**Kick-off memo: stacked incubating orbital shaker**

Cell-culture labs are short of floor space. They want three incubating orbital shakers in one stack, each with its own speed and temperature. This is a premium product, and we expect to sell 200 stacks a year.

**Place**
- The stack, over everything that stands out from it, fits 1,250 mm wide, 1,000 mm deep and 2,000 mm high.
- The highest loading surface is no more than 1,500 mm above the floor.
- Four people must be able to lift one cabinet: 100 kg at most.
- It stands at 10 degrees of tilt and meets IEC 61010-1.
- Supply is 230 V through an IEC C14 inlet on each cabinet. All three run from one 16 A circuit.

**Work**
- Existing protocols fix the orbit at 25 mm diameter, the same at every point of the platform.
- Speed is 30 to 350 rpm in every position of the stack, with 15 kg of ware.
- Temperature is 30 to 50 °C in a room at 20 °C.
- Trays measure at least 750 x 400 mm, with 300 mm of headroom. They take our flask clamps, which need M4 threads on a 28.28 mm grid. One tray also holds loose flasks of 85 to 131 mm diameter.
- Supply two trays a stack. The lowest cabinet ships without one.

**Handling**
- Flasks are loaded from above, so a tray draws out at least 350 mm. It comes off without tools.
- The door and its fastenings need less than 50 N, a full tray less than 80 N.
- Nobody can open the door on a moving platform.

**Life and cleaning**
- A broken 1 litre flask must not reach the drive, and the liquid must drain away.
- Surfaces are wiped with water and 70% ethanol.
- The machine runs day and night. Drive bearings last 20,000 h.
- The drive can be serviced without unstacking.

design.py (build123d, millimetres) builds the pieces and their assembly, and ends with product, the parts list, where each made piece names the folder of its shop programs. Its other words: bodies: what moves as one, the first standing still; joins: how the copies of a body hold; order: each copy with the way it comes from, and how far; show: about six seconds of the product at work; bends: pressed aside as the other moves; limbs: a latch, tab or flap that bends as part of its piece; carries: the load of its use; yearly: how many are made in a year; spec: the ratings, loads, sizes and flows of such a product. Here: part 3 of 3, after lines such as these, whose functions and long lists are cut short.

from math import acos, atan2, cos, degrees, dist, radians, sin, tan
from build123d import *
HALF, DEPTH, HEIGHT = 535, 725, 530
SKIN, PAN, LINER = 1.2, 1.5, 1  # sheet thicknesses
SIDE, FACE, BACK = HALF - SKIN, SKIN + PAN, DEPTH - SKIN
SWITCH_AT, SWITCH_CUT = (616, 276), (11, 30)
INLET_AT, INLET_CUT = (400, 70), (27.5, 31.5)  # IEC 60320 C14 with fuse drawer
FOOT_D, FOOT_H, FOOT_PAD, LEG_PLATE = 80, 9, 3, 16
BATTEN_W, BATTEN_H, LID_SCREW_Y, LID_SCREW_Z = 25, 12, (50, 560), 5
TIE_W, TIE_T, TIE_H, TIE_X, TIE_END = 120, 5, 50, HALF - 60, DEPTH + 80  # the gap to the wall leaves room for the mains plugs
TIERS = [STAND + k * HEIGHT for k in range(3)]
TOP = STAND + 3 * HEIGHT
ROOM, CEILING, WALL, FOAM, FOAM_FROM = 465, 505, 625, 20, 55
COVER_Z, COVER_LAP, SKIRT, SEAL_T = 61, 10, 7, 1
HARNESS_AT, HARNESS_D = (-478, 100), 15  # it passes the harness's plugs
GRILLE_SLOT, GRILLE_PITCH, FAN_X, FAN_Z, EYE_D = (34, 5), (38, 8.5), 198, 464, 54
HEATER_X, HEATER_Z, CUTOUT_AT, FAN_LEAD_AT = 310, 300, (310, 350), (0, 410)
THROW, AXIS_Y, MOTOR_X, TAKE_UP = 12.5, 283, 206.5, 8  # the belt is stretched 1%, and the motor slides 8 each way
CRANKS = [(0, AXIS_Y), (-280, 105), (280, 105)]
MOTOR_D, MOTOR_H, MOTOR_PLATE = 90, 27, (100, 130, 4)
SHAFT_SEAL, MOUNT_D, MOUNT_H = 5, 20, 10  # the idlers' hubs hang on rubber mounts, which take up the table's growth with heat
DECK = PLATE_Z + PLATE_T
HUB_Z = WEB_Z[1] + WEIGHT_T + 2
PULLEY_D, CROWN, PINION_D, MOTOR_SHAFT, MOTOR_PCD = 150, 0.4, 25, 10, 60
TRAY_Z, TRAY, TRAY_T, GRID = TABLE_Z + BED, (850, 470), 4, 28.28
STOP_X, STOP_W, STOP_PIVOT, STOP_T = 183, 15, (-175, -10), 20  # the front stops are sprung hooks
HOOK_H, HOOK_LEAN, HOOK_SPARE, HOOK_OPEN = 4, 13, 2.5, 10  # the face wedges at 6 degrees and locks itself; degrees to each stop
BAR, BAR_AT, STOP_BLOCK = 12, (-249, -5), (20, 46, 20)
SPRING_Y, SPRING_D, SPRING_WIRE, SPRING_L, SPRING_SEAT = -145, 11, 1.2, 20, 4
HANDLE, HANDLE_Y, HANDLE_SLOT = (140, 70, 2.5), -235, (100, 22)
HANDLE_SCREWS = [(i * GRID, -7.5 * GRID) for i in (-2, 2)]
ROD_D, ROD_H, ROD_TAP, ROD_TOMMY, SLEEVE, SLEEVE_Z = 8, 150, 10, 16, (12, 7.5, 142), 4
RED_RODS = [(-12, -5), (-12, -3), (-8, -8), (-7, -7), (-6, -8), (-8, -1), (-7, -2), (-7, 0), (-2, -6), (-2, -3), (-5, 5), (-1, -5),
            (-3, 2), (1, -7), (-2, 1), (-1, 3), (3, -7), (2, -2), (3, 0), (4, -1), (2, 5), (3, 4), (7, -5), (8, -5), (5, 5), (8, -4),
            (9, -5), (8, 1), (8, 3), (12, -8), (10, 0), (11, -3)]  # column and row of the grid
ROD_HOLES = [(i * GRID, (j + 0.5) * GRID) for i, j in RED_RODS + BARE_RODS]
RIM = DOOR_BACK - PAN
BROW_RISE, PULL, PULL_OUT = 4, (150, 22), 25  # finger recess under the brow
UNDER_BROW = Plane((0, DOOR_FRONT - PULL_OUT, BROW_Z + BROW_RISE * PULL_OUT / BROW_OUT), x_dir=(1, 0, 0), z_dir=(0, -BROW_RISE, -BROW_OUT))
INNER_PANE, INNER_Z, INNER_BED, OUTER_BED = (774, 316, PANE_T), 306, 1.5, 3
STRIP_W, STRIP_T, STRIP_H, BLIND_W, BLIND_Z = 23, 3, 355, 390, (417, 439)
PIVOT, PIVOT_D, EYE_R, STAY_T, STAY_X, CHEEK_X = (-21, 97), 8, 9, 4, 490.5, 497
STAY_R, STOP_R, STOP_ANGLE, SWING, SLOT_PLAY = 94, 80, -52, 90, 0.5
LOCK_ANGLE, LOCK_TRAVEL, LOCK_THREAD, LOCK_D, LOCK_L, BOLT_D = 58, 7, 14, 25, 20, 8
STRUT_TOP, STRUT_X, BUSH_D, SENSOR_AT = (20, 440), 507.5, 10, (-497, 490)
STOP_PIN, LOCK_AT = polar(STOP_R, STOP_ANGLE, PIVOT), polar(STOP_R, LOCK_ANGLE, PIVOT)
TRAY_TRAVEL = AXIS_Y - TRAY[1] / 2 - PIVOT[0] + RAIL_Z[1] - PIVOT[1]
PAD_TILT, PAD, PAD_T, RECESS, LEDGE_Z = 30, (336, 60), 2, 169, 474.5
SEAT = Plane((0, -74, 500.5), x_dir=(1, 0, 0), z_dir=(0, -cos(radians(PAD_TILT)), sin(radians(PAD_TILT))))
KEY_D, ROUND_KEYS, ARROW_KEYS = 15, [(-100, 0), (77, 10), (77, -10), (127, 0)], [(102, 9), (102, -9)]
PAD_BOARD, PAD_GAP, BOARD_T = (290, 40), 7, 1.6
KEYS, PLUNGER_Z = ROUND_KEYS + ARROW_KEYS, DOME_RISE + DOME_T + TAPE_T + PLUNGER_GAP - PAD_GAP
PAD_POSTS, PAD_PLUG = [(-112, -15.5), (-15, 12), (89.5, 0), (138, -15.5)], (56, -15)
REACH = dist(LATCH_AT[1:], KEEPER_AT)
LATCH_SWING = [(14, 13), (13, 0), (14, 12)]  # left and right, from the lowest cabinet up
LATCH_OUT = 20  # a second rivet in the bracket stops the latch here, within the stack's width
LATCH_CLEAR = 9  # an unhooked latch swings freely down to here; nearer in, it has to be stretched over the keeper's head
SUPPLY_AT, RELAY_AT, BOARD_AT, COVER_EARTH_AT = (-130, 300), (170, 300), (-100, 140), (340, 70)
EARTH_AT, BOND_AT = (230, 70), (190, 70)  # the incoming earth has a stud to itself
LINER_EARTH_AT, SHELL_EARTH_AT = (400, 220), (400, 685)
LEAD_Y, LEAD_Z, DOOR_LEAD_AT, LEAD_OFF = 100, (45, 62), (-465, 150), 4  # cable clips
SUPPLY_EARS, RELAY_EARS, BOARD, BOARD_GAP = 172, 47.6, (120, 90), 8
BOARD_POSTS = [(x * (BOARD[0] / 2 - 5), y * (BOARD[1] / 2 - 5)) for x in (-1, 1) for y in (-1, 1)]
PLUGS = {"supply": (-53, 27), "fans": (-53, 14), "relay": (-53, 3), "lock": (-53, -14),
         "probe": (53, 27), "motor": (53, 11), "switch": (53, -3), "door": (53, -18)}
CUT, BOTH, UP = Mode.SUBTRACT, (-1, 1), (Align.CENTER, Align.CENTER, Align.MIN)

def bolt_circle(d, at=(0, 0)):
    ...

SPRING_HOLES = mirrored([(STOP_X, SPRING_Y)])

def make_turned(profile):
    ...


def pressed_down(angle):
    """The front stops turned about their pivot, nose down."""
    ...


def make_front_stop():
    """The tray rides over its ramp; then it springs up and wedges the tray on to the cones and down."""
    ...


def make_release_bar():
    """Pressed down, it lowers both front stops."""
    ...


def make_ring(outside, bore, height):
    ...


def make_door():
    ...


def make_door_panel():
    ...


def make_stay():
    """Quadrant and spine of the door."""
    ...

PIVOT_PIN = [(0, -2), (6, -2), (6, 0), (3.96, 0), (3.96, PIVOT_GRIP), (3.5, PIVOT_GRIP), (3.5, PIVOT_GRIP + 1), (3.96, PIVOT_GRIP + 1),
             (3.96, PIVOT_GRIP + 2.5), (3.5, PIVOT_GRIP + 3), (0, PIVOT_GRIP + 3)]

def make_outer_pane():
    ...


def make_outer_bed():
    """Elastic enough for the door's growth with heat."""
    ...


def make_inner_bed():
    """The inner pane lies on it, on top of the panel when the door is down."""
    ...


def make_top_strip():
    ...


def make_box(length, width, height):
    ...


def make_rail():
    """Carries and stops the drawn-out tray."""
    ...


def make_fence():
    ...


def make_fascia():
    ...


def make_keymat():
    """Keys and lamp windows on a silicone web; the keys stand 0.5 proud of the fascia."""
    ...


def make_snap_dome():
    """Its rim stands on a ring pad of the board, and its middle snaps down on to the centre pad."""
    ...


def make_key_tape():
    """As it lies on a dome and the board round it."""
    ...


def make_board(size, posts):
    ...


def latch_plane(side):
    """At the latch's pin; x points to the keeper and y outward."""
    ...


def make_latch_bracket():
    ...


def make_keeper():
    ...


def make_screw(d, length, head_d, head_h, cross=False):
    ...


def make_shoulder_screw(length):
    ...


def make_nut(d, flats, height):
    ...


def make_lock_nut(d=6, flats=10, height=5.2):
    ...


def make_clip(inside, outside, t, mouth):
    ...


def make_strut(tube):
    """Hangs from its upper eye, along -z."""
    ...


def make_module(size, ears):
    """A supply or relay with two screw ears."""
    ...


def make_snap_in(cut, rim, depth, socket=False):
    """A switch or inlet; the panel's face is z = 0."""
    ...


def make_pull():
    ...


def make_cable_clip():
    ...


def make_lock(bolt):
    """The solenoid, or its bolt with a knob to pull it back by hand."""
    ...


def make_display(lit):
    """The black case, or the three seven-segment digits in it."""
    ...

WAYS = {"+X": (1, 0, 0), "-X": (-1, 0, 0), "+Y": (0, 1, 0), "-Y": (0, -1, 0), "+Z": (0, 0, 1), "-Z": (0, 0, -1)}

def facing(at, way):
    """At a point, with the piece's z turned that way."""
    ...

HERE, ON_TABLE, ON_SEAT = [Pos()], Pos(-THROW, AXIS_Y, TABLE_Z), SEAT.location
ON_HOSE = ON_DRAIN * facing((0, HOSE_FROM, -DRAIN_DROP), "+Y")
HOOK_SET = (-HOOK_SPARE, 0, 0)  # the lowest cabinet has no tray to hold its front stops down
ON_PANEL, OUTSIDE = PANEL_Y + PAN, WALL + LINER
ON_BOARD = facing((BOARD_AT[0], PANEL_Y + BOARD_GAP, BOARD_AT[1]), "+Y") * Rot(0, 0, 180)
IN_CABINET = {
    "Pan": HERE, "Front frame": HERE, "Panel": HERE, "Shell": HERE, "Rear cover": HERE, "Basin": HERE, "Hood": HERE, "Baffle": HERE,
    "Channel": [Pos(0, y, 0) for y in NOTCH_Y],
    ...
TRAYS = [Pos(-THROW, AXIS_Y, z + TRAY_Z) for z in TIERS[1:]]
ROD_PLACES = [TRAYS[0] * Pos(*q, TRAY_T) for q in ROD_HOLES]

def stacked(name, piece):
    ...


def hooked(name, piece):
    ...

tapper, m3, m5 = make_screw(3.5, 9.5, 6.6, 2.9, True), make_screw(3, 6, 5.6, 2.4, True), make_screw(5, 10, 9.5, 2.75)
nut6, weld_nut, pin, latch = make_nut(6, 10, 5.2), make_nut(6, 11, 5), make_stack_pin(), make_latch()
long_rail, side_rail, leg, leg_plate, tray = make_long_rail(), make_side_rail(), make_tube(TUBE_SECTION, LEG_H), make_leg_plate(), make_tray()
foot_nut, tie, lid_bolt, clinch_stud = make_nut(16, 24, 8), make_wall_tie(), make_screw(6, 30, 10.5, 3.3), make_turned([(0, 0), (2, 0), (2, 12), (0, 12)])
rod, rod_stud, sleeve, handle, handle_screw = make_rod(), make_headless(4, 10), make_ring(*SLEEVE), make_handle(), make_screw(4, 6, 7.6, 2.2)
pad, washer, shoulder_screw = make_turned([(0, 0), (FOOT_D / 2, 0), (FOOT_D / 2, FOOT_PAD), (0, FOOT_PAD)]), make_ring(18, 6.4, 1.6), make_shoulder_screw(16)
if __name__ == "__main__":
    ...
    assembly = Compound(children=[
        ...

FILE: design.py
        *stacked("Spring screw", make_screw(4, 6, 7, 4)),  # Spring screw
        *hooked("Front stop", make_front_stop()),  # Front stop
        *hooked("Release bar", make_release_bar()),  # Release bar
        *hooked("Stop screw", make_screw(5, 20, 9.5, 2.75)),  # Stop screw
        *hooked("Stop spring", make_ring(SPRING_D, SPRING_D - 2 * SPRING_WIRE, SPRING_L)),  # Stop spring
        *[q * tray for q in TRAYS],  # Tray
        *[q * Pos(0, 0, TRAY_T) * handle for q in TRAYS],  # Handle
        *[q * Pos(*at, TRAY_T + HANDLE[2]) * handle_screw for q in TRAYS for at in HANDLE_SCREWS],  # Handle screw
        *[q * rod for q in ROD_PLACES],  # Rod
        *[q * facing((0, 0, 0.1 - TRAY_T), "-Z") * rod_stud for q in ROD_PLACES],  # Rod stud
        *[q * Pos(0, 0, SLEEVE_Z) * sleeve for q in ROD_PLACES[:len(RED_RODS)]],  # Sleeve
        *stacked("Door", make_door()),  # Door
        *stacked("Pull", make_pull()),  # Pull
        *stacked("Door panel", make_door_panel()),  # Door panel
        *stacked("Door screw", tapper),  # Door screw
        *stacked("Outer pane", make_outer_pane()),  # Outer pane
        *stacked("Inner pane", make_box(*INNER_PANE)),  # Inner pane
        *stacked("Outer bed", make_outer_bed()),  # Outer bed
        *stacked("Inner bed", make_inner_bed()),  # Inner bed
        *stacked("Edge strip", make_box(STRIP_W, STRIP_H, STRIP_T)),  # Edge strip
        *stacked("Top strip", make_top_strip()),  # Top strip
        *stacked("Buffer", make_turned([(0, -6), (5, -6), (6, 0), (0, 0)])),  # Buffer
        *stacked("Rail", make_rail()),  # Rail
        *stacked("Fence", make_fence()),  # Fence
        *stacked("Rail screw", tapper),  # Rail screw
        *stacked("Stay", make_stay()),  # Stay
        *stacked("Pivot pin", make_turned(PIVOT_PIN)),  # Pivot pin
        *stacked("Pivot bush", make_turned([(4.02, -1), (7.5, -1), (7.5, 0), (5.03, 0), (5.03, STAY_T), (4.02, STAY_T)])),  # Pivot bush
        *stacked("Pivot shim", make_ring(14, 8.1, 1)),  # Pivot shim
        *stacked("Pivot clip", make_clip(7, 14, 0.9, 5.8)),  # Pivot clip
        *stacked("Stop pin", make_shoulder_screw(25)),  # Stop pin
        *stacked("Strut pin", shoulder_screw),  # Strut pin
        *stacked("Stop nut", weld_nut),  # Stop nut
        *stacked("Strut nut", weld_nut),  # Strut nut
        *stacked("Strut", make_strut(True)),  # Strut
        *stacked("Strut rod", make_strut(False)),  # Strut rod
        *stacked("Door switch", make_turned([(0, -7), (4, -7), (4, 0), (6, 0), (6, 4), (4, 4), (4, 24), (0, 24)])),  # Door switch
        *stacked("Switch nut", make_nut(8, 13, 4)),  # Switch nut
        *stacked("Door lock", make_lock(False)),  # Door lock
        *stacked("Lock bolt", make_lock(True)),  # Lock bolt
        *stacked("Keeper", make_keeper()),  # Keeper
        *stacked("Keeper washer", washer),  # Keeper washer
        *stacked("Keeper nut", make_lock_nut()),  # Keeper nut
        *stacked("Latch bracket", make_latch_bracket()),  # Latch bracket
        *stacked("Bracket screw", tapper),  # Bracket screw
        *stacked("Latch rivet", make_turned([(0, -28.4), (2, -28), (3.5, -26), (2, -26), (2, 0), (3.5, 0), (2, 2), (0, 2.4)])),  # Latch rivet
        *[Pos(0, 0, z) * latch_plane(s).location * Rot(0, 0, a) * latch for z, pair in zip(TIERS, LATCH_SWING) for s, a in zip(BOTH, pair)],  # Latch
        *stacked("Fascia", make_fascia()),  # Fascia
        *stacked("Fascia screw", make_screw(2.2, 6.5, 4.2, 1.8, True)),  # Fascia screw
        *stacked("Fascia post", make_turned([(0, 0), (2.5, 0), (2.5, PAD_GAP), (1.5, PAD_GAP), (1.5, 1), (0, 1)])),  # Fascia post
        *stacked("Keymat", make_keymat()),  # Keymat
        *stacked("Display board", make_board(PAD_BOARD, PAD_POSTS)),  # Display board
        *stacked("Display board screw", m3),  # Display board screw
        *stacked("Snap dome", make_snap_dome()),  # Snap dome
        *stacked("Key tape", make_key_tape()),  # Key tape
        *stacked("Display", make_display(False)),  # Display
        *stacked("Display LED", make_display(True)),  # Display LED
        *stacked("Power supply", make_module((159, 97, 30), SUPPLY_EARS)),  # Power supply
        *stacked("Relay", make_module((38, 45, 28), RELAY_EARS)),  # Relay
        *stacked("Panel screw", tapper),  # Panel screw
        *stacked("Control board", make_board(BOARD, BOARD_POSTS)),  # Control board
        *stacked("Accelerometer", make_box(3, 3, 1)),  # Accelerometer
        *stacked("Standoff", make_ring(4.2, 3, BOARD_GAP)),  # Standoff
        *stacked("Control board screw", m3),  # Control board screw
        *stacked("Earth stud", clinch_stud),  # Earth stud
        *stacked("Earth washer", make_ring(8, 4.3, 0.8)),  # Earth washer
        *stacked("Earth nut", make_lock_nut(4, 7, 3.2)),  # Earth nut
        *stacked("Cable clip", make_cable_clip()),  # Cable clip
        *stacked("Mains inlet", make_snap_in(INLET_CUT, 1.5, 26, True)),  # Mains inlet
        *stacked("Mains switch", make_snap_in(SWITCH_CUT, 1.2, 24)),  # Mains switch
    ])

# Product

BEIGE, BLACK, STEEL = "#cdb184 paint", "#1c1c1e paint", "stainless steel 304"
DC01, S235, ALLOY, SHEET_ALLOY = "steel DC01", "mild steel S235", "aluminium 6061-T6", "aluminium 5052-H32"


def made(material, finish, *names, **more):
    return {n: {"folder": n.lower().replace(" ", "_"), "material": material, "finish": finish, **more} for n in names}


def bought(what, *names, **more):
    return {n: {"bought": what, **more} for n in names}


def thread(d, pitch, start, end, male=True, at=(0, 0)):
    return {"male": male, "d": d, "pitch": pitch, "from": [*at, start], "to": [*at, end]}


PIECES = {
    **made(S235, BLACK, "Long rail", "Side rail", "Leg", "Leg plate"),
    **made(DC01, BEIGE, "Pan", "Channel", "Front frame", "Panel", "Post"),
    **made(SHEET_ALLOY, BEIGE, "Shell", "Rear cover"),
    **made(S235, BEIGE, "Cheek", "Upright", "Top rail", "Brace", "Wall tie"),
    **made(S235, "zinc steel", "Drive plate", "Motor plate"),
    **made(DC01, BLACK, "Latch bracket"),
    **made(STEEL, "stainless steel", "Top cover", "Guide", "Rear stop", "Door panel", "Stay", "Handle", "Counterweight", "Release bar",
           "Stop spring"),
    **made(SHEET_ALLOY, "aluminium", "Basin", "Hood", "Drain", "Drain flange", "Coaming", "Basin cover", "Baffle"),
    **made("stainless steel 303", "stainless steel", "Stack pin", "Cone", "Pivot pin", "Drive crank", "Idler crank"),
    **made("stainless steel 303", "stainless steel", "Stand pin", folder="stack_pin"),
    **made(ALLOY, "aluminium", "Left batten", "Right batten", "Housing", "Hub", "Pulley", "Motor pulley", "Stop block"),
    **made(ALLOY, "#77797b paint", "Table"),
    **made(SHEET_ALLOY, "aluminium", "Tray", threads=[thread(4, 0.7, 0, TRAY_T, False, q) for q in ROD_HOLES + HANDLE_SCREWS]),
    **made("stainless steel 303", "stainless steel", "Rod"),
    **made(SHEET_ALLOY, "#2e3036 paint", "Fascia"),
    **made("acetal (POM)", "#d8c8a0 plastic", "Front stop", "Rail", "Fence"),
    **made("free-cutting steel 11SMnPb30", "blackened steel", "Keeper"),
    **made("foam", "#2a2a2a plastic", "Side foam", "Top foam", "Back foam"),
    **made("felt", "#101012 plastic", "Edge strip", "Top strip"),
    **made("silicone", "#303030 plastic", "Long gasket", "Short gasket"),
    **made("silicone", "#d0202a plastic", "Sleeve"),
    **made("silicone", "#6b7068 plastic", "Gas port", "Probe port", "Air inlet", "Drain hose"),
    **made("silicone", "#b8875a plastic", "Keymat"),
    **made("stainless spring steel 301", "stainless steel", "Snap dome", flexible=True),
    **made("rubber EPDM", "black rubber", "Latch"),
    **made("ABS", BEIGE, "Door"),
    **made("FR4", "green", "Display board", "Control board"),
    **bought("TAPPING 3.5x9.5", "Top cover screw", "Post screw", "Cover screw", "Liner screw", "Fan screw", "Door screw",
             "Rail screw", "Bracket screw", "Panel screw", finish="stainless steel"),
    **bought("TAPPING 2.2x6.5", "Fascia screw", finish="blackened steel"),
    **bought("ISO7045 M3x6", "Display board screw", "Control board screw"),
    **bought("ISO7380 M6x16", "Stack bolt"),
    **bought("ISO7380 M6x10", "Basin screw", finish="stainless steel"),
    **bought("ISO7380 M6x30", "Top cover bolt"),
    **bought("ISO7380 M4x6", "Handle screw", finish="stainless steel"),
    **bought("ISO7380 M5x8", "Guide screw", finish="stainless steel"),
    **bought("ISO7380 M5x10", "Slide screw", "Cone screw", finish="stainless steel"),
    **bought("ISO7380 M5x20", "Stop screw", finish="stainless steel"),
    **bought("ISO7380 M5x25", "Block screw", finish="stainless steel"),
    **bought("ISO4762 M4x6", "Spring screw", finish="stainless steel"),
    **bought("ISO10642 M5x10", "Motor screw"),
    **bought("ISO10642 M6x10", "Mount screw", finish="stainless steel"),
    **bought("ISO10642 M6x12", "Housing screw", finish="stainless steel"),
    **bought("ISO10642 M6x16", "Weight screw", finish="stainless steel"),
    **bought("ISO4026 M6x10", "Pulley screw"),
    **bought("ISO4026 M5x10", "Motor pulley screw"),
    **bought("ISO4026 M4x10", "Rod stud", finish="stainless steel"),
    **bought("ISO4032 M6", "Stand nut"),
    **bought("ISO7040 M6", "Keeper nut"),
    **bought("ISO10511 M4", "Earth nut", "Baffle nut", finish="stainless steel"),
    **bought("DIN1587 M4", "Cut-out nut", finish="stainless steel"),
    **bought("ISO4035 M8x1", "Switch nut"),
    **bought("ISO4035 M8", "Probe nut"),
    **bought("ISO4035 M12", "Heater nut"),
    **bought("ISO4035 M16", "Foot nut", finish="blackened steel"),
    **bought("CLINCH M6", "Clinch nut"),
    **bought("STANDOFF M3x8", "Standoff"),
    **bought("STUD M4x12", "Earth stud", "Baffle stud", finish="stainless steel"),
    **bought("DIN6799 7", "Pivot clip"),
    **bought("internal circlip DIN 472, 47 x 1.75", "Circlip", material="stainless spring steel 301", flexible=True),
    **bought("FOOT 12x6", "Buffer"),
    **bought("RIVET 4x26", "Latch rivet"),
    **bought("BEARING 6204", "Outer ring", "Inner ring", material="stainless steel 420"),
    # The cranks' bearings lie under the shaft seals, out of the chamber's air, and both their rings are pressed
    **bought("ball bearing 6204-2RS C3", "Crank outer ring", "Crank inner ring", material="bearing steel 100Cr6"),
    **bought("grommet 57 x 64", "Basin grommet", material="rubber EPDM", finish="black rubber"),
    **bought("ISO7380 M8x16", "End screw", finish="stainless steel"),
    **bought("large washer ISO 7093 M8, 24 x 2", "End washer", material=STEEL),
    **bought("large washer ISO 7093 M6, 18 x 1.6", "Keeper washer", "Stack washer", material=STEEL),
    **bought("serrated lock washer DIN 6798 A 4.3", "Earth washer", material=STEEL),
    **bought("shim ring DIN 988, 8 x 14 x 1", "Pivot shim", material=STEEL),
    **bought("flanged plain bush 8 x 10 x 5", "Pivot bush", material="acetal (POM)", finish="black plastic"),
    **bought("weld nut DIN 929 M6, stainless", "Stop nut", material=STEEL, threads=[thread(6, 1, 0, 5, False)]),
    **bought("weld nut DIN 929 M6", "Strut nut", material=S235, threads=[thread(6, 1, 0, 5, False)]),
    **bought("hexagon spacer M6 x 25, stud and thread", "Plate bolt", material=STEEL, threads=[thread(6, 1, 0, -14), thread(6, 1, 25, 13, False)]),
    **bought("rubber mount 20 x 10, M6 stud and thread, 55 Shore A", "Hub mount", material="rubber CR", finish="black rubber", grams=12,
             threads=[thread(6, 1, 0, -8), thread(6, 1, MOUNT_H, 4, False)]),
    **bought("radial shaft seal 26 x 40 x 5", "Shaft seal", material="rubber FKM", finish="black rubber"),
    **bought("blanking plug 44", "Hub cap", material="rubber EPDM", finish="black rubber"),
    **bought("push-on edge seal for 3 sheet, joined to a ring", "Edge seal", material="silicone", finish="black rubber"),
    **bought("sealing washer 12 x 18 x 1.2", "Heater seal", material="rubber FKM", finish="black rubber"),
    **bought("sealing washer 8 x 14 x 1.2", "Probe seal", material="rubber FKM", finish="black rubber"),
    **bought("sealing washer 6 x 12 x 1", "Cover seal", material="PTFE", finish="white plastic"),
    **bought("sealing washer 4 x 8 x 1", "Cut-out seal", material="PTFE", finish="white plastic"),
    **bought("self-adhesive nylon glide tape 25 x 1", "Glide", material="PA6", finish="#77797b plastic"),
    **bought("self-adhesive polyester disc 17 x 0.05", "Key tape", material="PET", finish="clear", flexible=True),
    **bought("self-adhesive rubber pad 80 x 3", "Foot pad", material="rubber NBR", finish="black rubber"),
    # Toughened panes can't be cut afterwards, so they come to size from the toughening works
    **bought("bent toughened safety glass EN 12150, 764 x 294 x 4", "Outer pane", material="soda-lime glass", finish="clear"),
    **bought("toughened safety glass EN 12150, 774 x 316 x 4", "Inner pane", material="soda-lime glass", finish="clear"),
    **bought("structural glazing foam tape 10 x 3", "Outer bed", material="foam", finish="black rubber"),
    **bought("structural glazing foam tape 10 x 1.5", "Inner bed", material="foam", finish="black rubber"),
    **bought("shoulder screw ISO 7379, 8 x 25", "Stop pin", material="alloy steel 42CrMo4", threads=[thread(6, 1, -2.5, -11)]),
    **bought("shoulder screw ISO 7379, 8 x 16", "Strut pin", material="alloy steel 42CrMo4", threads=[thread(6, 1, -2.5, -11)]),
    **bought("shoulder screw ISO 7379, 8 x 16, stainless", "Stop pivot", material=STEEL, threads=[thread(6, 1, -2.5, -11)]),
    **bought("tapped weld stud ISO 13918 IT, 5 x 7, M3", "Fascia post", material=SHEET_ALLOY, threads=[thread(3, 0.5, PAD_GAP, 1, False)]),
    **bought("levelling foot 80, M16 x 60", "Foot", material=S235, finish="blackened steel", threads=[thread(16, 2, FOOT_H, 70)]),

    **bought("recessed pull 150 x 22, snap-in", "Pull", material="ABS", finish="black plastic"),
    **bought("plug for 10 hose", "Drain cap", material="PP", finish="black plastic"),
    **bought("grommet 4 x 10", "Wall grommet", material="rubber EPDM", finish="black rubber"),
    **bought("split grommet 4 x 15", "Door grommet", material="rubber EPDM", finish="black rubber"),
    **bought("self-adhesive cable clip 4", "Cable clip", material="PA6", finish="black plastic"),
    **bought("endless flat belt with polyamide core, 10 x 1.5 x 700", "Belt", material="rubber CR", finish="black rubber"),
    **bought("brushless flat motor 24 V 90 W 2600 rpm with braking driver", "Motor", grams=560,
             threads=[thread(5, 0.8, 0, 8, False, q) for q in bolt_circle(MOTOR_PCD)]),
    **bought("brushless flat motor 24 V 90 W 2600 rpm with braking driver", "Motor shaft", grams=40),
    **bought("gas spring 6/15, 200 N, stroke 150, oil-damped", "Strut", finish="blackened steel", grams=130),
    **bought("gas spring 6/15, 200 N, stroke 150, oil-damped", "Strut rod", finish="chrome", grams=45),
    **bought("cross-flow fan 24 V 8 W, 180 m3/h", "Fan", material=SHEET_ALLOY, finish="blackened steel", grams=550),
    **bought("finned tubular heater 230 V 750 W", "Heater", material=STEEL, grams=700,
             threads=[{"male": True, "d": 12, "pitch": 1.75, "from": [s * HEATER_X, 0, 0], "to": [s * HEATER_X, 14, 0]} for s in BOTH]),
    **bought("Pt100 temperature sensor, four-wire, M8", "Probe", material=STEEL, grams=30, threads=[thread(8, 1.25, 0, -10)]),
    **bought("thermal cut-out 85 C, 250 V 10 A, M4", "Cut-out", grams=12, threads=[thread(4, 0.7, 0, -6)]),
    **bought("inductive proximity sensor 24 V NPN, M8 x 1, range 4", "Door switch", grams=15, threads=[thread(8, 1, 0, -7)]),
    **bought("bistable solenoid bolt 24 V 4 W with contact, M14 x 1", "Door lock", grams=90, threads=[thread(LOCK_THREAD, 1, 0, -STAY_T)]),
    **bought("bistable solenoid bolt 24 V 4 W with contact, M14 x 1", "Lock bolt", grams=15),
    **bought("three-digit LED display 0.56 inch, red", "Display", finish="#26242a plastic", grams=5),
    **bought("three-digit LED display 0.56 inch, red", "Display LED", finish="#ff2a2a plastic", grams=1),
    **bought("enclosed power supply 230 V to 24 V 150 W", "Power supply", finish="aluminium", grams=480),
    **bought("solid-state relay 230 V 10 A, input 24 V", "Relay", finish="black plastic", grams=90),
    **bought("three-axis accelerometer chip, 3 x 3 x 1", "Accelerometer", finish="black plastic", grams=0.02),
    **bought("mains inlet C14 with fuse 10 A, snap-in", "Mains inlet", finish="black plastic", grams=20),
    **bought("rocker switch 250 V 10 A, snap-in", "Mains switch", finish="black plastic", grams=8),
}


def numbered(name, count, start=0):
    return [f"{name}-{start + i + 1}" for i in range(count)]


def put(copies, way="+Z", travel=60, **more):
    return {"put": [copies] if isinstance(copies, str) else copies, "from": WAYS[way], "travel": travel, **more}


def along(copies, *path, **more):
    return {"put": [copies] if isinstance(copies, str) else copies, "path": path, **more}


def group(name, first, *steps):
    return {"group": name, "steps": [{"put": [first]}, *steps]}


def from_sides(copies, travel=30, ways=("-X", "+X")):
    return [put(copies[:len(copies) // 2], ways[0], travel), put(copies[len(copies) // 2:], ways[1], travel)]


def pairs(first, second, kind):
    return [[a, b, kind] for a, b in zip(first * len(second) if len(first) == 1 else first, second)]


def wiring():
    """Diameter, finish and route of each wire in a cabinet; the last one goes on into the door."""
    def plug(name):
        return [(ON_BOARD * Pos(*PLUGS[name], BOARD_T + h)).position for h in (4, 30)]

    def terminal(at, top, x, z):
        return [(at[0] + x, ON_PANEL + top + h, at[1] + z) for h in (0, 16)]

    live, neutral, ground, plus, motor_plus = (terminal(SUPPLY_AT, 30, 72, z) for z in (35, 25, 15, -20, -32))
    line, load, control = (terminal(RELAY_AT, 28, *q) for q in ((-12, 14), (12, 14), (0, -14)))
    inlet = [[(INLET_AT[0] + x, DEPTH - 26 - h, INLET_AT[1] + z) for h in (0, 18)] for x, z in ((7, -4), (-7, -4), (0, 6))]
    switch = [[(HALF - 24 - h, SWITCH_AT[0], SWITCH_AT[1] + z) for h in (0, 12)] + [(515, 690, SWITCH_AT[1] + 4 * z)] for z in (-7, 7)]
    heater = [[(s * HEATER_X, WALL - SEAL_T + h, HEATER_Z) for h in (28, 65)] for s in BOTH]
    cutout = [[(CUTOUT_AT[0] + x, OUTSIDE + h, CUTOUT_AT[1]) for h in (22, 65)] for x in (-4, 4)]
    earth, bond = ([(x, ON_PANEL + h, z) for h in (6, 32)] for x, z in (EARTH_AT, BOND_AT))
    cover = [(COVER_EARTH_AT[0], BACK - h, COVER_EARTH_AT[1]) for h in (6, 32)]
    liner = [(LINER_EARTH_AT[0], OUTSIDE + h, LINER_EARTH_AT[1]) for h in (6, 60)]
    shell = [(*SHELL_EARTH_AT, HEIGHT - h) for h in (7, 35)]
    motor = [(MOTOR_X, AXIS_Y + MOTOR_D / 2, 46), (MOTOR_X + 10, 375, 46), (315, 390, 46), (320, 410, 18), (365, 440, 18), (365, 465, 35),
             (365, 640, 35), (350, 695, 45)]
    fans = [[(s * (FAN_X - 136), 590, FAN_Z), (s * 30, 595, 435)] for s in BOTH]
    to_fans = fans[0] + [*[(0, y, FAN_LEAD_AT[1]) for y in (605, 655)], (-20, 705, 390)]
    wall = PAN + LEAD_OFF - SIDE
    starts = ([(SENSOR_AT[0], y, SENSOR_AT[1]) for y in (FACE + 24, 45)] + [(-512, 55, 450), (-512, 55, 230)],
              [(-509, LOCK_AT[0] + LOCK_D / 2 + h, LOCK_AT[1]) for h in (0, 12)])
    sensor, lock = (start + [(wall, LEAD_Y - 20, z + 60), (wall, LEAD_Y - 20, z), (wall, 690, z), (-290, 700, z)] for start, z in zip(starts, LEAD_Z))
    harness = [*[(HARNESS_AT[0], y, z) for y, z in ((-2, HARNESS_AT[1]), (12, HARNESS_AT[1]), (22, 60), (60, 45), (635, 45))],
               (-425, 645, 45), (-425, 690, 45), sensor[-1]]
    routes = {
        (2.8, "brown plastic"): [(inlet[0], switch[0]), (switch[1] + [(290, 708, 340)], live), (live, line), (load, cutout[0]),
                                 (cutout[1], heater[1])],
        (2.8, "blue plastic"): [(inlet[1] + [(280, 712, 200)], neutral), (neutral, heater[0])],
        (2.8, "green plastic"): [(inlet[2], earth), (bond, cover), (bond, ground), (bond, liner), (bond + [(420, 705, 300)], shell)],
        (4, "grey plastic"): [(plus, plug("supply")), (motor_plus, motor), (plug("motor"), motor), (plug("relay"), control),
                              (plug("fans"), to_fans), (fans[0], fans[1]),
                              (plug("probe") + [(-30, 712, 380)], [(0, OUTSIDE + SEAL_T + h, FAN_Z) for h in (24, 60)]),
                              (plug("switch"), sensor), (plug("lock"), lock), (plug("door"), harness)]}
    return [(d, finish, start + end[::-1]) for (d, finish), wires in routes.items() for start, end in wires]


IN_DOOR = [(HARNESS_AT[0], PIVOT[0] + 2, HARNESS_AT[1] + 2), *[(DOOR_LEAD_AT[0], RIM - LEAD_OFF, DOOR_LEAD_AT[1] + h) for h in (-20, 20)],
           (-440, -25, 450), (-380, -30, 478), *[SEAT.from_local_coords((*PAD_PLUG, -PAD_GAP - h)) for h in (35, 5)]]


def cable(d, finish, route, z, door=None):
    """Straight runs with rounded corners; a sheathed lead is one cable, and lugs, plugs and ties are left out"""
    stations = [(body, Vector(q) + (0, 0, z)) for body, points in (("frame", route), (door, IN_DOOR)) if body for q in points]
    through = []
    for i, ((first, a), (second, b)) in enumerate(zip(stations, stations[1:])):
        way, corner = (b - a).normalized(), min(15, (b - a).length / 3)
        through += [[first, a + way * corner * (i > 0), way], [second, b - way * corner * (i < len(stations) - 2), way]]
    return {"d": d, "finish": finish, "through": through}


def cabinet(k):
    """Bodies, joins, joints and assembly steps of one cabinet, counted from the lowest."""
    n, z = k + 1, TIERS[k]

    def every(*names):
        return [c for name in names for c in numbered(name, len(IN_CABINET[name]), k * len(IN_CABINET[name]))]

    def one(name, i=0):
        return every(name)[i]

    def normal(d):
        return SEAT.z_dir * d

    def through_mouth(copies, lift):
        return along(copies, (0, 0, lift), (0, -620, 0))

    def hinge(name, on, at, axis="+Z", **more):
        return {"name": f"{name} {n}", "type": "hinge", "on": on, "moves": f"{name} {n}", "at": at, "axis": WAYS.get(axis, axis), **more}

    outer, inner = every("Crank outer ring", "Outer ring"), every("Crank inner ring", "Inner ring")
    housings, circlips = every("Housing", "Hub"), every("Circlip")
    ends = [[], *map(list, zip(every("End washer"), every("End screw")))]
    cranks, latches = every("Drive crank", "Idler crank"), numbered("Latch", 2, 2 * k)
    spindles = [[c, *inner[2 * i:2 * i + 2], *inner[2 * i + 6:2 * i + 8], *ends[i], *ends[i + 3]] for i, c in enumerate(cranks)]
    bodies = {
        f"door {n}": every("Door", "Door panel", "Door screw", "Outer pane", "Outer bed", "Inner pane", "Inner bed", "Edge strip", "Top strip",
                           "Rail", "Fence", "Rail screw", "Stay", "Stop nut", "Pivot pin", "Pivot clip", "Pivot shim", "Stop pin", "Keeper",
                           "Keeper washer", "Keeper nut", "Fascia", "Fascia screw", "Fascia post", "Keymat", "Display board",
                           "Display board screw", "Snap dome", "Key tape", "Display", "Display LED", "Pull", "Buffer") + [one("Cable clip")],
        f"strut {n}": every("Strut"), f"strut rod {n}": every("Strut rod"), f"lock {n}": every("Lock bolt"),
        f"left latch {n}": latches[:1], f"right latch {n}": latches[1:],
        f"motor {n}": every("Motor shaft", "Motor pulley", "Motor pulley screw"),
        f"crank {n}": spindles[0] + every("Counterweight", "Weight screw", "Pulley", "Pulley screw"),
        f"left idler {n}": spindles[1], f"right idler {n}": spindles[2],
        f"table {n}": every("Table", "Guide", "Rear stop", "Guide screw", "Glide", "Cone", "Cone screw", "Stop block", "Block screw", "Stop pivot",
                            "Spring screw", "Stop spring", "Hub", "Hub mount", "Mount screw", "Hub cap", "Circlip") + outer[6:]
        + every("Housing screw")[9:],
        f"catch {n}": every("Front stop", "Release bar", "Stop screw")}
    # The screws of drive, table, door stops and tray handle and the rods' studs are set with thread-locker, which is not listed
    joins = [
        *pairs(every("Pan"), every("Channel", "Front frame", "Cheek", "Upright", "Panel"), "weld"),
        *[[a, b, "weld"] for i, rail in enumerate(every("Top rail")) for a in (rail, one("Brace", i)) for b in every("Upright")[2 * i:2 * i + 2]],
        *[[a, b, "weld"] for a in every("Front frame", "Panel") for b in every("Top rail")],
        *pairs([one("Cheek", 1), *every("Stay")], every("Strut nut", "Stop nut"), "weld"),
        *pairs(every("Front frame"), every("Cheek"), "weld"),
        *pairs(every("Basin"), every("Hood", "Drain flange", "Coaming"), "weld"),
        [*every("Coaming"), "weld"],
        *pairs(every("Drain flange"), every("Drain"), "weld"),
        *pairs(every("Door panel"), every("Stay"), "weld"),
        *pairs(every("Hood"), every("Side foam", "Top foam"), "glue"),
        *pairs(every("Basin"), every("Back foam"), "glue"),
        *pairs(every("Front frame"), every("Long gasket", "Short gasket", "Basin", "Hood"), "glue"),  # silicone sealant
        *pairs(every("Door"), every("Outer bed", "Edge strip"), "glue"),
        *pairs(every("Outer bed", "Outer pane", "Door panel", "Inner bed"), every("Outer pane", "Top strip", "Inner bed", "Inner pane"), "glue"),
        *pairs(every("Table"), every("Glide"), "glue"),
        *pairs(every("Door panel"), every("Buffer") + [one("Cable clip")], "glue"),
        *pairs(every("Pan"), every("Cable clip")[1:], "glue"),
        *pairs([h for h in housings for _ in BOTH], outer, "press"),
        *pairs(every("Hub"), circlips, "snap"),
        *pairs([c for c in cranks for _ in BOTH], inner[:6], "press"),
        *pairs(every("Housing"), every("Shaft seal"), "press"),
        *pairs(every("Table"), every("Hub cap"), "press"),
        *pairs(every("Basin cover"), every("Basin grommet"), "snap"),
        *pairs(every("Channel") * 2, every("Clinch nut"), "press"),
        *pairs(every("Cheek"), every("Pivot bush"), "press"),
        *pairs(every("Hood", "Hood", "Basin"), every("Gas port", "Probe port", "Air inlet"), "press"),
        *pairs(every("Panel"), every("Standoff"), "press"),
        *pairs(every("Basin"), every("Baffle stud"), "press"),
        *pairs(every("Panel", "Panel", "Rear cover", "Basin", "Shell"), every("Earth stud"), "press"),
        *pairs(every("Fascia"), every("Fascia post"), "weld"),
        *pairs(every("Fascia"), every("Keymat"), "glue"),  # round its rim only, so that the keys can sink
        *pairs(every("Drain", "Drain cap"), every("Drain hose") * 2, "press"),
        *pairs(every("Basin", "Front frame"), every("Wall grommet", "Door grommet"), "snap"),
        *pairs(every("Rear cover"), every("Mains inlet", "Mains switch"), "snap"),
        *pairs(every("Door"), every("Pull"), "snap"),
        *pairs(every("Snap dome"), every("Key tape"), "glue"),
        *pairs(every("Display board"), every("Key tape"), "glue"),
        *pairs(every("Display board"), every("Display LED"), "solder"),
        *pairs(every("Control board"), every("Accelerometer"), "solder")]
    eye, foot = (STRUT_X, STRUT_TOP[0], z + STRUT_TOP[1]), (STRUT_X, STOP_PIN[0], z + STOP_PIN[1])
    on_table = Pos(0, 0, z) * ON_TABLE
    free = {f"lock {n}": 0, **({f"right latch {n}": LATCH_OUT} if LATCH_SWING[k][1] == 0 else {})}
    joints = [
        hinge("door", "frame", (0, PIVOT[0], z + PIVOT[1]), "+X", range=[0, SWING], after=free, holds_by=every("Strut", "Strut rod")),
        hinge("strut", "frame", eye, "+X"),
        {"name": f"strut rod {n}", "type": "slide", "on": f"strut {n}", "moves": f"strut rod {n}", "at": foot,
         "axis": (Vector(eye) - foot).normalized()},
        {"name": f"lock {n}", "type": "slide", "on": "frame", "moves": f"lock {n}", "at": (-CHEEK_X, LOCK_AT[0], z + LOCK_AT[1]),
         "axis": WAYS["+X"], "range": [0, LOCK_TRAVEL]},
        *[hinge(f"{side} latch", "frame", latch_plane(s).origin + (0, 0, z), tuple(latch_plane(s).z_dir), range=[min(0, LATCH_CLEAR - a), LATCH_OUT - a],
                holds_by="hand" if a else [latch, keeper])
          for side, s, a, latch, keeper in zip(("left", "right"), BOTH, LATCH_SWING[k], latches, every("Keeper"))],
        *[hinge(name, "frame", (*q, z + DECK)) for name, q in zip(("crank", "left idler", "right idler", "motor"), CRANKS + [(MOTOR_X, AXIS_Y)])],
        hinge("table", f"crank {n}", (-THROW, AXIS_Y, z + HUB_Z)),
        hinge("catch", f"table {n}", (on_table * Pos(0, *STOP_PIVOT)).position, "+X", range=[0, HOOK_OPEN - HOOK_SET[k]])]
    loops = [{"between": [f"strut rod {n}", f"door {n}"], "at": foot, "axis": WAYS["+X"]},
             *[{"between": [f"table {n}", f"{side} idler {n}"], "at": (x - THROW, y, z + HUB_Z), "axis": WAYS["+Z"]}
               for side, (x, y) in zip(("left", "right"), CRANKS[1:])]]
    stops = [{"joint": f"door {n}", "at": 0, "between": [one("Buffer"), one("Post")]},
             {"joint": f"door {n}", "at": SWING, "between": [one("Stop pin"), one("Cheek")]},
             *[{"joint": f"{side} latch {n}", "at": LATCH_OUT - a, "between": [latch, rivet]}
               for side, a, latch, rivet in zip(("left", "right"), LATCH_SWING[k], latches, every("Latch rivet")[2:])],
             {"joint": f"catch {n}", "at": 0, "between": [one("Front stop"), f"Tray-{k}" if k else one("Table")]},
             {"joint": f"catch {n}", "at": HOOK_OPEN - HOOK_SET[k], "between": [one("Front stop"), one("Table")]}]
    springs = [{"copy": one("Strut"), "from": ["frame", eye], "to": [f"door {n}", foot]},
               *[{"copy": spring, "from": [f"table {n}", (on_table * Pos(at)).position],
                  "to": [f"catch {n}", (on_table * pressed_down(HOOK_SET[k]) * Pos(*at, -SPRING_L)).position]}
                 for spring, at in zip(every("Stop spring"), SPRING_HOLES)]]
    couples = [{"follows": f"crank {n}", "drive": f"motor {n}", "between": every("Pulley", "Motor pulley"), "belt": one("Belt")}]
    tray = []
    if k:
        fitted = [f"Handle-{k}"], numbered("Handle screw", 2, 2 * k - 2), *[ROD_STUDS, RODS, SLEEVES] * (k == 1)
        bodies[f"tray {n}"] = sum(fitted, [f"Tray-{k}"])
        joints.append({"name": f"tray {n}", "type": "slide", "on": f"table {n}", "moves": f"tray {n}", "at": TRAYS[k - 1].position,
                       "axis": WAYS["-Y"], "range": [0, TRAY_TRAVEL], "lifts_off": True,
                       "after": {**free, f"door {n}": SWING, f"catch {n}": HOOK_OPEN}})
        stops.append({"joint": f"tray {n}", "at": 0, "between": [f"Tray-{k}", one("Cone")]})
        tray = [group(f"tray {n}", f"Tray-{k}", *[put(copies, travel=160) for copies in fitted]),  # each stud goes into its rod first
                put(f"@tray {n}", "-Y", 560)]

    def bearings(i):
        return [put([outer[j], inner[j]], "-Z") for j in ((2 * i + 1, 2 * i) if i < 3 else (2 * i, 2 * i + 1))]

    def earthed(copies, way):
        return [put([one(name, i) for i in copies], way, 80) for name in ("Earth washer", "Earth nut")]

    inward, hook_up = ("+X", "-X"), pressed_down(HOOK_SET[k]).z_axis.direction
    steps = [group(
        f"cabinet {n}", one("Pan"),
        *[step for i, channel in enumerate(every("Channel"))
          for step in (group(f"channel {n}.{i}", channel, put(every("Clinch nut")[i::2], "-Z")), put(f"@channel {n}.{i}", travel=100))],
        put(every("Cheek", "Upright", "Panel"), travel=100), put(one("Strut nut"), "-X"), put(every("Top rail")),
        *from_sides(every("Brace"), 30, inward), put(one("Front frame"), "-Y"), *from_sides(every("Pivot bush"), 10, inward),
        put(every("Standoff") + every("Earth stud")[:2], "-Y"), along(every("Cable clip")[1:], (0, 40, 0), (60, 0, 0), (0, 0, 500)),
        group(f"baffle {n}", one("Baffle"), put(every("Fan"), "+Y", 100), put(every("Fan screw"), "-Y")),
        group(f"liner {n}", one("Basin"), *[put(half) for half in every("Coaming")], put(one("Drain flange"), "-Z"), put(one("Drain"), "-Z"),
              put(one("Earth stud", 3), "-Y", 650), put(every("Baffle stud"), "+Y"), put(one("Hood"), travel=500), put(every("Heater seal"), "-Y", 650),
              put(one("Heater"), "-Y", 700), *earthed([3], "+Y"), put(one("Probe seal"), "+Y"),
              put(every("Heater nut", "Probe", "Cut-out", "Wall grommet"), "+Y", 100), put(one("Cut-out seal"), "-Y", 650),
              put(every("Probe nut", "Cut-out nut"), "-Y", 650), put(f"@baffle {n}", "-Y", 650), put(every("Baffle nut"), "-Y", 650),
              put(one("Back foam"), "+Y"), *from_sides(every("Side foam")), put(one("Top foam"))),
        put(f"@liner {n}", travel=520), put(every("Liner screw", "Door grommet", "Long gasket"), "-Y"), put(every("Short gasket"), "-Y"),
        group(f"shell {n}", one("Shell"), put(one("Earth stud", 4)), *earthed([4], "-Z")), put(f"@shell {n}", travel=460),
        put(every("Stack pin")), put(every("Gas port", "Probe port"), "+X", 80),
        # From here on all goes in by the door, the posts' bays or the back, and comes out that way in a stack
        *[group(f"spindle {n}.{i}", housings[i], *bearings(i), put(one("Shaft seal", i)), put(cranks[i], travel=80),
                *[put(c, "-Z") for c in ends[i]]) for i in range(3)],
        group(f"motor {n}", one("Motor plate"), put(every("Motor", "Motor shaft")), put(every("Motor screw"), "-Z")),
        group(f"drive {n}", one("Drive plate"), *[put(f"@spindle {n}.{i}") for i in range(3)], put(every("Housing screw")[:9], "-Z"),
              put(f"@motor {n}", "-Z"), put(every("Slide screw")), put(every("Pulley", "Motor pulley"), "-Z"),
              put(every("Pulley screw", "Motor pulley screw"), "+X", 20), {"put": every("Belt"), "in_place": "wound"}),
        through_mouth(f"@drive {n}", 130), through_mouth(every("Plate bolt"), 110), through_mouth(one("Edge seal"), 80),
        group(f"cover {n}", one("Basin cover"), put(every("Basin grommet"))), through_mouth(f"@cover {n}", 80),
        through_mouth(every("Cover seal"), 80), through_mouth(every("Basin screw"), 80),
        through_mouth(one("Counterweight"), 50), through_mouth(every("Weight screw"), 60),
        *[group(f"hub {n}.{i}", housings[i + 3], *bearings(i + 3), put(circlips[i], "-Z"),
                *[put(every("Hub mount")[3 * i - 3:3 * i])] * (i > 0)) for i in range(3)],
        group(f"catch {n}", one("Release bar"), *from_sides(every("Front stop")), along(every("Stop screw"), hook_up * -40),
              along(every("Stop spring"), hook_up * 40)),
        group(f"table {n}", one("Table"), put(every("Guide", "Rear stop", "Stop block", "Spring screw"), "-Z"),
              put(every("Guide screw", "Block screw"), "-Z"), put(every("Cone"), "-Y"), put(every("Cone screw"), "+Y"), put(every("Glide")),
              put(f"@catch {n}", "-Z"), *from_sides(every("Stop pivot")), *[put(f"@hub {n}.{i}", "-Z") for i in range(3)],
              put(every("Housing screw")[9:] + every("Mount screw"))),
        through_mouth(f"@table {n}", 50), through_mouth(every("End washer")[2:], 30), through_mouth(every("End screw")[2:], 45),
        through_mouth(every("Hub cap"), 15), *tray,
        group(f"keypad {n}", one("Fascia"), along(every("Fascia post"), normal(-20)), along(one("Keymat"), normal(-20)),
              group(f"display {n}", one("Display board"), *[along([a, b], normal(20)) for a, b in zip(every("Display"), every("Display LED"))],
                    along(every("Snap dome"), normal(20)), along(every("Key tape"), normal(20))),
              along(f"@display {n}", normal(-20)), along(every("Display board screw"), normal(-20))),
        group(f"door back {n}", one("Door panel"), put(every("Stay"), "-Y", 100), *from_sides(every("Stop nut"), 30, inward),
              put(every("Inner bed", "Rail", "Fence", "Buffer"), "+Y"), put(one("Inner pane"), "+Y"),
              put(every("Rail screw") + [one("Cable clip")], "-Y")),
        group(f"door {n}", one("Door"), along(one("Pull"), UNDER_BROW.z_dir * 25, (0, -60, 0)), put(one("Outer bed"), "+Y", 100),
              put(one("Outer pane"), "+Y", 100),
              *from_sides(every("Keeper")),
              *[along(c, (-s * 15, 0, 0), (0, 40, 0)) for s, c in zip(BOTH * 2, every("Keeper washer", "Keeper nut"))],
              along(f"@keypad {n}", normal(80)), along(every("Fascia screw"), normal(80)), put(every("Edge strip", "Top strip"), "-Y", 120),
              put(f"@door back {n}", "+Y"), put(every("Door screw"), "+Y")),
        along(one("Door switch"), (0, 12, 0), (-60, 0, 0)), put(one("Switch nut"), "-Y"),
        along(f"@door {n}", (0, -150, 0), turn={"at": (0, PIVOT[0], z + PIVOT[1]), "axis": WAYS["+X"], "angle": SWING}),
        put(every("Pivot shim"), "-Z", 120),
        *[along(pin, (-s * 16, 0, 0), (0, 0, -120)) for s, pin in zip(BOTH, every("Pivot pin"))], put(every("Pivot clip"), "-Z", 120),
        put(every("Strut", "Strut rod"), "+X", 40), put([one("Stop pin", 1), one("Strut pin")], "+X"),
        put(one("Stop pin"), "-X"), put(every("Door lock", "Lock bolt"), "-X"),
        group(f"board {n}", one("Control board"), put(one("Accelerometer"), "+Y")),
        put(every("Power supply", "Relay"), "+Y", 80), put(f"@board {n}", "+Y", 80), *earthed([0, 1], "+Y"),
        put(every("Panel screw", "Control board screw"), "+Y", 80),
        *from_sides(every("Post"), 40), *from_sides(every("Post screw")),
        *from_sides(every("Latch bracket")), *from_sides(every("Bracket screw")), *from_sides(latches, 40),
        *[along(rivet, latch_plane(s).z_dir * 40) for s, rivet in zip(BOTH * 2, every("Latch rivet"))]),
        put(f"@cabinet {n}"), *[along(every(name), (0, 0, 45), (0, 60, 0)) for name in ("Stack washer", "Stack bolt")],
        group(f"rear cover {n}", one("Rear cover"), put([one("Mains inlet"), one("Earth stud", 2)], "+Y"), *earthed([2], "-Y"),
              put(one("Mains switch"), "+X")),
        put(f"@rear cover {n}", "+Y", 180), *from_sides(every("Cover screw")), put(one("Air inlet"), "+Y", 120),
        *[along(c, ON_HOSE.z_axis.direction * 120) for c in every("Drain hose", "Drain cap")]]
    return {"bodies": bodies, "joins": joins, "joints": joints, "loops": loops, "stops": stops, "couples": couples, "order": steps,
            "springs": springs,
            "cables": [cable(*wire, z) for wire in WIRES[:-1]] + [cable(*WIRES[-1], z, f"door {n}")]}


RODS, ROD_STUDS, SLEEVES = numbered("Rod", len(ROD_PLACES)), numbered("Rod stud", len(ROD_PLACES)), numbered("Sleeve", len(RED_RODS))
WIRES = wiring()
CABINETS = [cabinet(k) for k in range(3)]


def gathered(key):
    return [item for c in CABINETS for item in c[key]]


def in_middle(at):
    return Vector(at) + (0, 0, TIERS[1])


def act(name, joint, grip, at, by, curve):
    return {"act": name, "joint": joint, "from": curve[0][0], "to": curve[-1][0], "grip": grip, "at": in_middle(at), "hold": "Shell-2",
            "by": by, "curve": curve, "source": "worked"}


def in_pull(side):
    return UNDER_BROW.from_local_coords((0, side * (PULL[1] / 2 - 2.1), -6))


KEY_X, KEY_ROOT, KEY_TILT = ROUND_KEYS[0][0], 12, 3.2
KEY_DOME, KEY_TAPE = (f"{name}-{len(KEYS) + 1}" for name in ("Snap dome", "Key tape"))
T_HANDLE, CATCH = latch_plane(1).from_local_coords((REACH + 50, 0, 0)), [["Latch-4", "Keeper-4"]]
BOW = (-THROW, AXIS_Y + HANDLE_Y - HANDLE[1] / 2 + 6, TRAY_Z + TRAY_T + HANDLE[2] / 2)
ON_BAR = (ON_TABLE * Pos(HANDLE[0] - 30, BAR_AT[0], BAR_AT[1] + BAR / 2)).position
GLIDES = [*[["Tray-1", name] for name in ("Glide-6", "Glide-7", "Rail-3", "Rail-4")], "dry friction under its weight, and of the sprung front stops"]
ACTS = [  # on the middle cabinet
    act("key press", "key", "Keymat-2", SEAT.from_local_coords((KEY_X, 0, PAD_T + 0.5)), ["Keymat-2", KEY_DOME],
        [[0, 0], [1.4, 0.1], [2.7, 2.8], [3.1, 2], [KEY_TILT, 3]]),
    act("lid latch off", "right latch 2", "Latch-4", T_HANDLE, CATCH, [[0, 25], [1.6, 37], [4, 37], [8, 0.5], [LATCH_OUT, 0.5]]),
    act("door open", "door 2", "Pull-2", in_pull(1), ["Strut-2"], [[0, 26], [20, 19], [45, 9], [70, -1], [SWING, -10]]),
    act("press the release bar", "catch 2", "Release bar-2", ON_BAR, numbered("Stop spring", 2, 2), [[0, 19], [HOOK_OPEN, 33]]),
    act("drawer: draw the tray out", "tray 2", "Handle-1", BOW, GLIDES, [[0, 20], [15, 22], [TRAY_TRAVEL, 22]]),
    {"act": "lift a flask in between the rods", "mate": "Erlenmeyer flask 1000 ml", "from": 0, "to": ROD_H, "hold": "Tray-1",
     "by": ["weight"], "curve": [[0, 5], [ROD_H, 5]], "source": "worked"},
    act("drawer: push the tray home", "tray 2", "Handle-1", BOW, GLIDES, [[TRAY_TRAVEL, 24], [15, 22], [0, 26]]),
    act("door shut, up to its gasket", "door 2", "Pull-2", in_pull(-1), ["Strut-2"], [[SWING, 22], [70, 14], [45, 3], [20, -9], [0.3, -20]]),
    act("lid latch on", "right latch 2", "Latch-4", T_HANDLE, CATCH, [[LATCH_OUT, 0.5], [8, 1.5], [4, 37], [2.5, 37], [0, 25]])]

product = {
    "name": "Triple-stack incubator shaker", "yearly": 200, "pieces": PIECES,
    "bodies": {"frame": ["Long rail-1"], **{name: copies for c in CABINETS for name, copies in c["bodies"].items()}},
    "joins": [*[[a, b, "weld"] for a in numbered("Long rail", 2) for b in numbered("Side rail", 2)],
              *pairs(numbered("Long rail", 2) * 2, numbered("Leg", 4), "weld"), *pairs(numbered("Leg", 4), numbered("Leg plate", 4), "weld"),
              *pairs(numbered("Side rail", 2) * 2, numbered("Stand nut", 4), "weld"), *pairs(RODS, SLEEVES, "press"),
              *pairs(numbered("Foot", 4), numbered("Foot pad", 4), "glue"), *gathered("joins")],
    **{key: gathered(key) for key in ("joints", "loops", "stops", "couples", "springs", "cables")},
    "order": [{"put": numbered("Side rail", 2)}, put(numbered("Stand nut", 2), "-Y"), put(numbered("Stand nut", 2, 2), "+Y"),
              *from_sides(numbered("Long rail", 2), 60, ("-Y", "+Y")), put(numbered("Leg", 4), "-Z"),
              put(numbered("Leg plate", 4), "-Z"),
              *[step for i in range(1, 5)
                for step in (group(f"foot {i}", f"Foot-{i}", put(f"Foot nut-{i}", travel=70)), put(f"@foot {i}", "-Z", 70))],
              put(numbered("Foot pad", 4), "-Z"), put(numbered("Stand pin", 2)), *gathered("order"),
              group("top", "Top cover-1", put(["Left batten-1", "Right batten-1"], "-Z"), *from_sides(numbered("Top cover screw", 4))),
              put("@top"), put(numbered("Wall tie", 2)), put(numbered("Top cover bolt", 2))],
    "limbs": [{"name": "key", "of": "Keymat-2", "box": [[KEY_X - 8, -9, -PAD_GAP], [KEY_X + KEY_ROOT, 9, 3]],
               "at": in_middle(SEAT.from_local_coords((KEY_X + KEY_ROOT, 0, -0.5))), "axis": -SEAT.y_dir, "range": [0, KEY_TILT]}],
    "bends": [[KEY_DOME, "Keymat-2"], [KEY_TAPE, "Keymat-2"]],
    "carries": [{"on": [tray], "newtons": 190} for tray in numbered("Tray", 2)],
    "spec": {"size": [None, None, TOP + BATTEN_H + LINER + TIE_H], "grams": 327000,  # three cabinets of 96 kg with stand, cover, ties and trays
             "volts": 230, "watts": 900, "rpm": 400,  # watts at each of the three inlets
             "range_c": [25, 60],  # it has no cooler: from 5 K above a room at 20 C
             "hot": dict.fromkeys(numbered("Heater", 3), 150),
             "wetted": ["Basin-2", "Basin cover-2", "Coaming-3", "Hood-2", "Baffle-2", "Drain-2", "Drain hose-2", "Tray-1", "Table-2",
                        "Counterweight-2", "Drive crank-2", "Housing-4", "Hub-4"], "meets": ["water", "ethanol"],
             "work": [{"drive": "motor 2", "by": "motor", "out": "crank 2", "newtons": 600, "rated": 330}],
             "acts": ACTS},
    "show": [{"light": True, "seconds": 0.3},
             {"move": {f"motor {n}": 6343 for n in (1, 2, 3)}, "seconds": 2.2, "steady": True},
             {"move": {"right latch 2": LATCH_OUT}, "seconds": 0.4}, {"move": {"door 2": SWING}, "seconds": 1.1},
             {"move": {"catch 2": HOOK_OPEN}, "seconds": 0.4}, {"move": {"tray 2": TRAY_TRAVEL - 10}, "seconds": 1.5}],
}
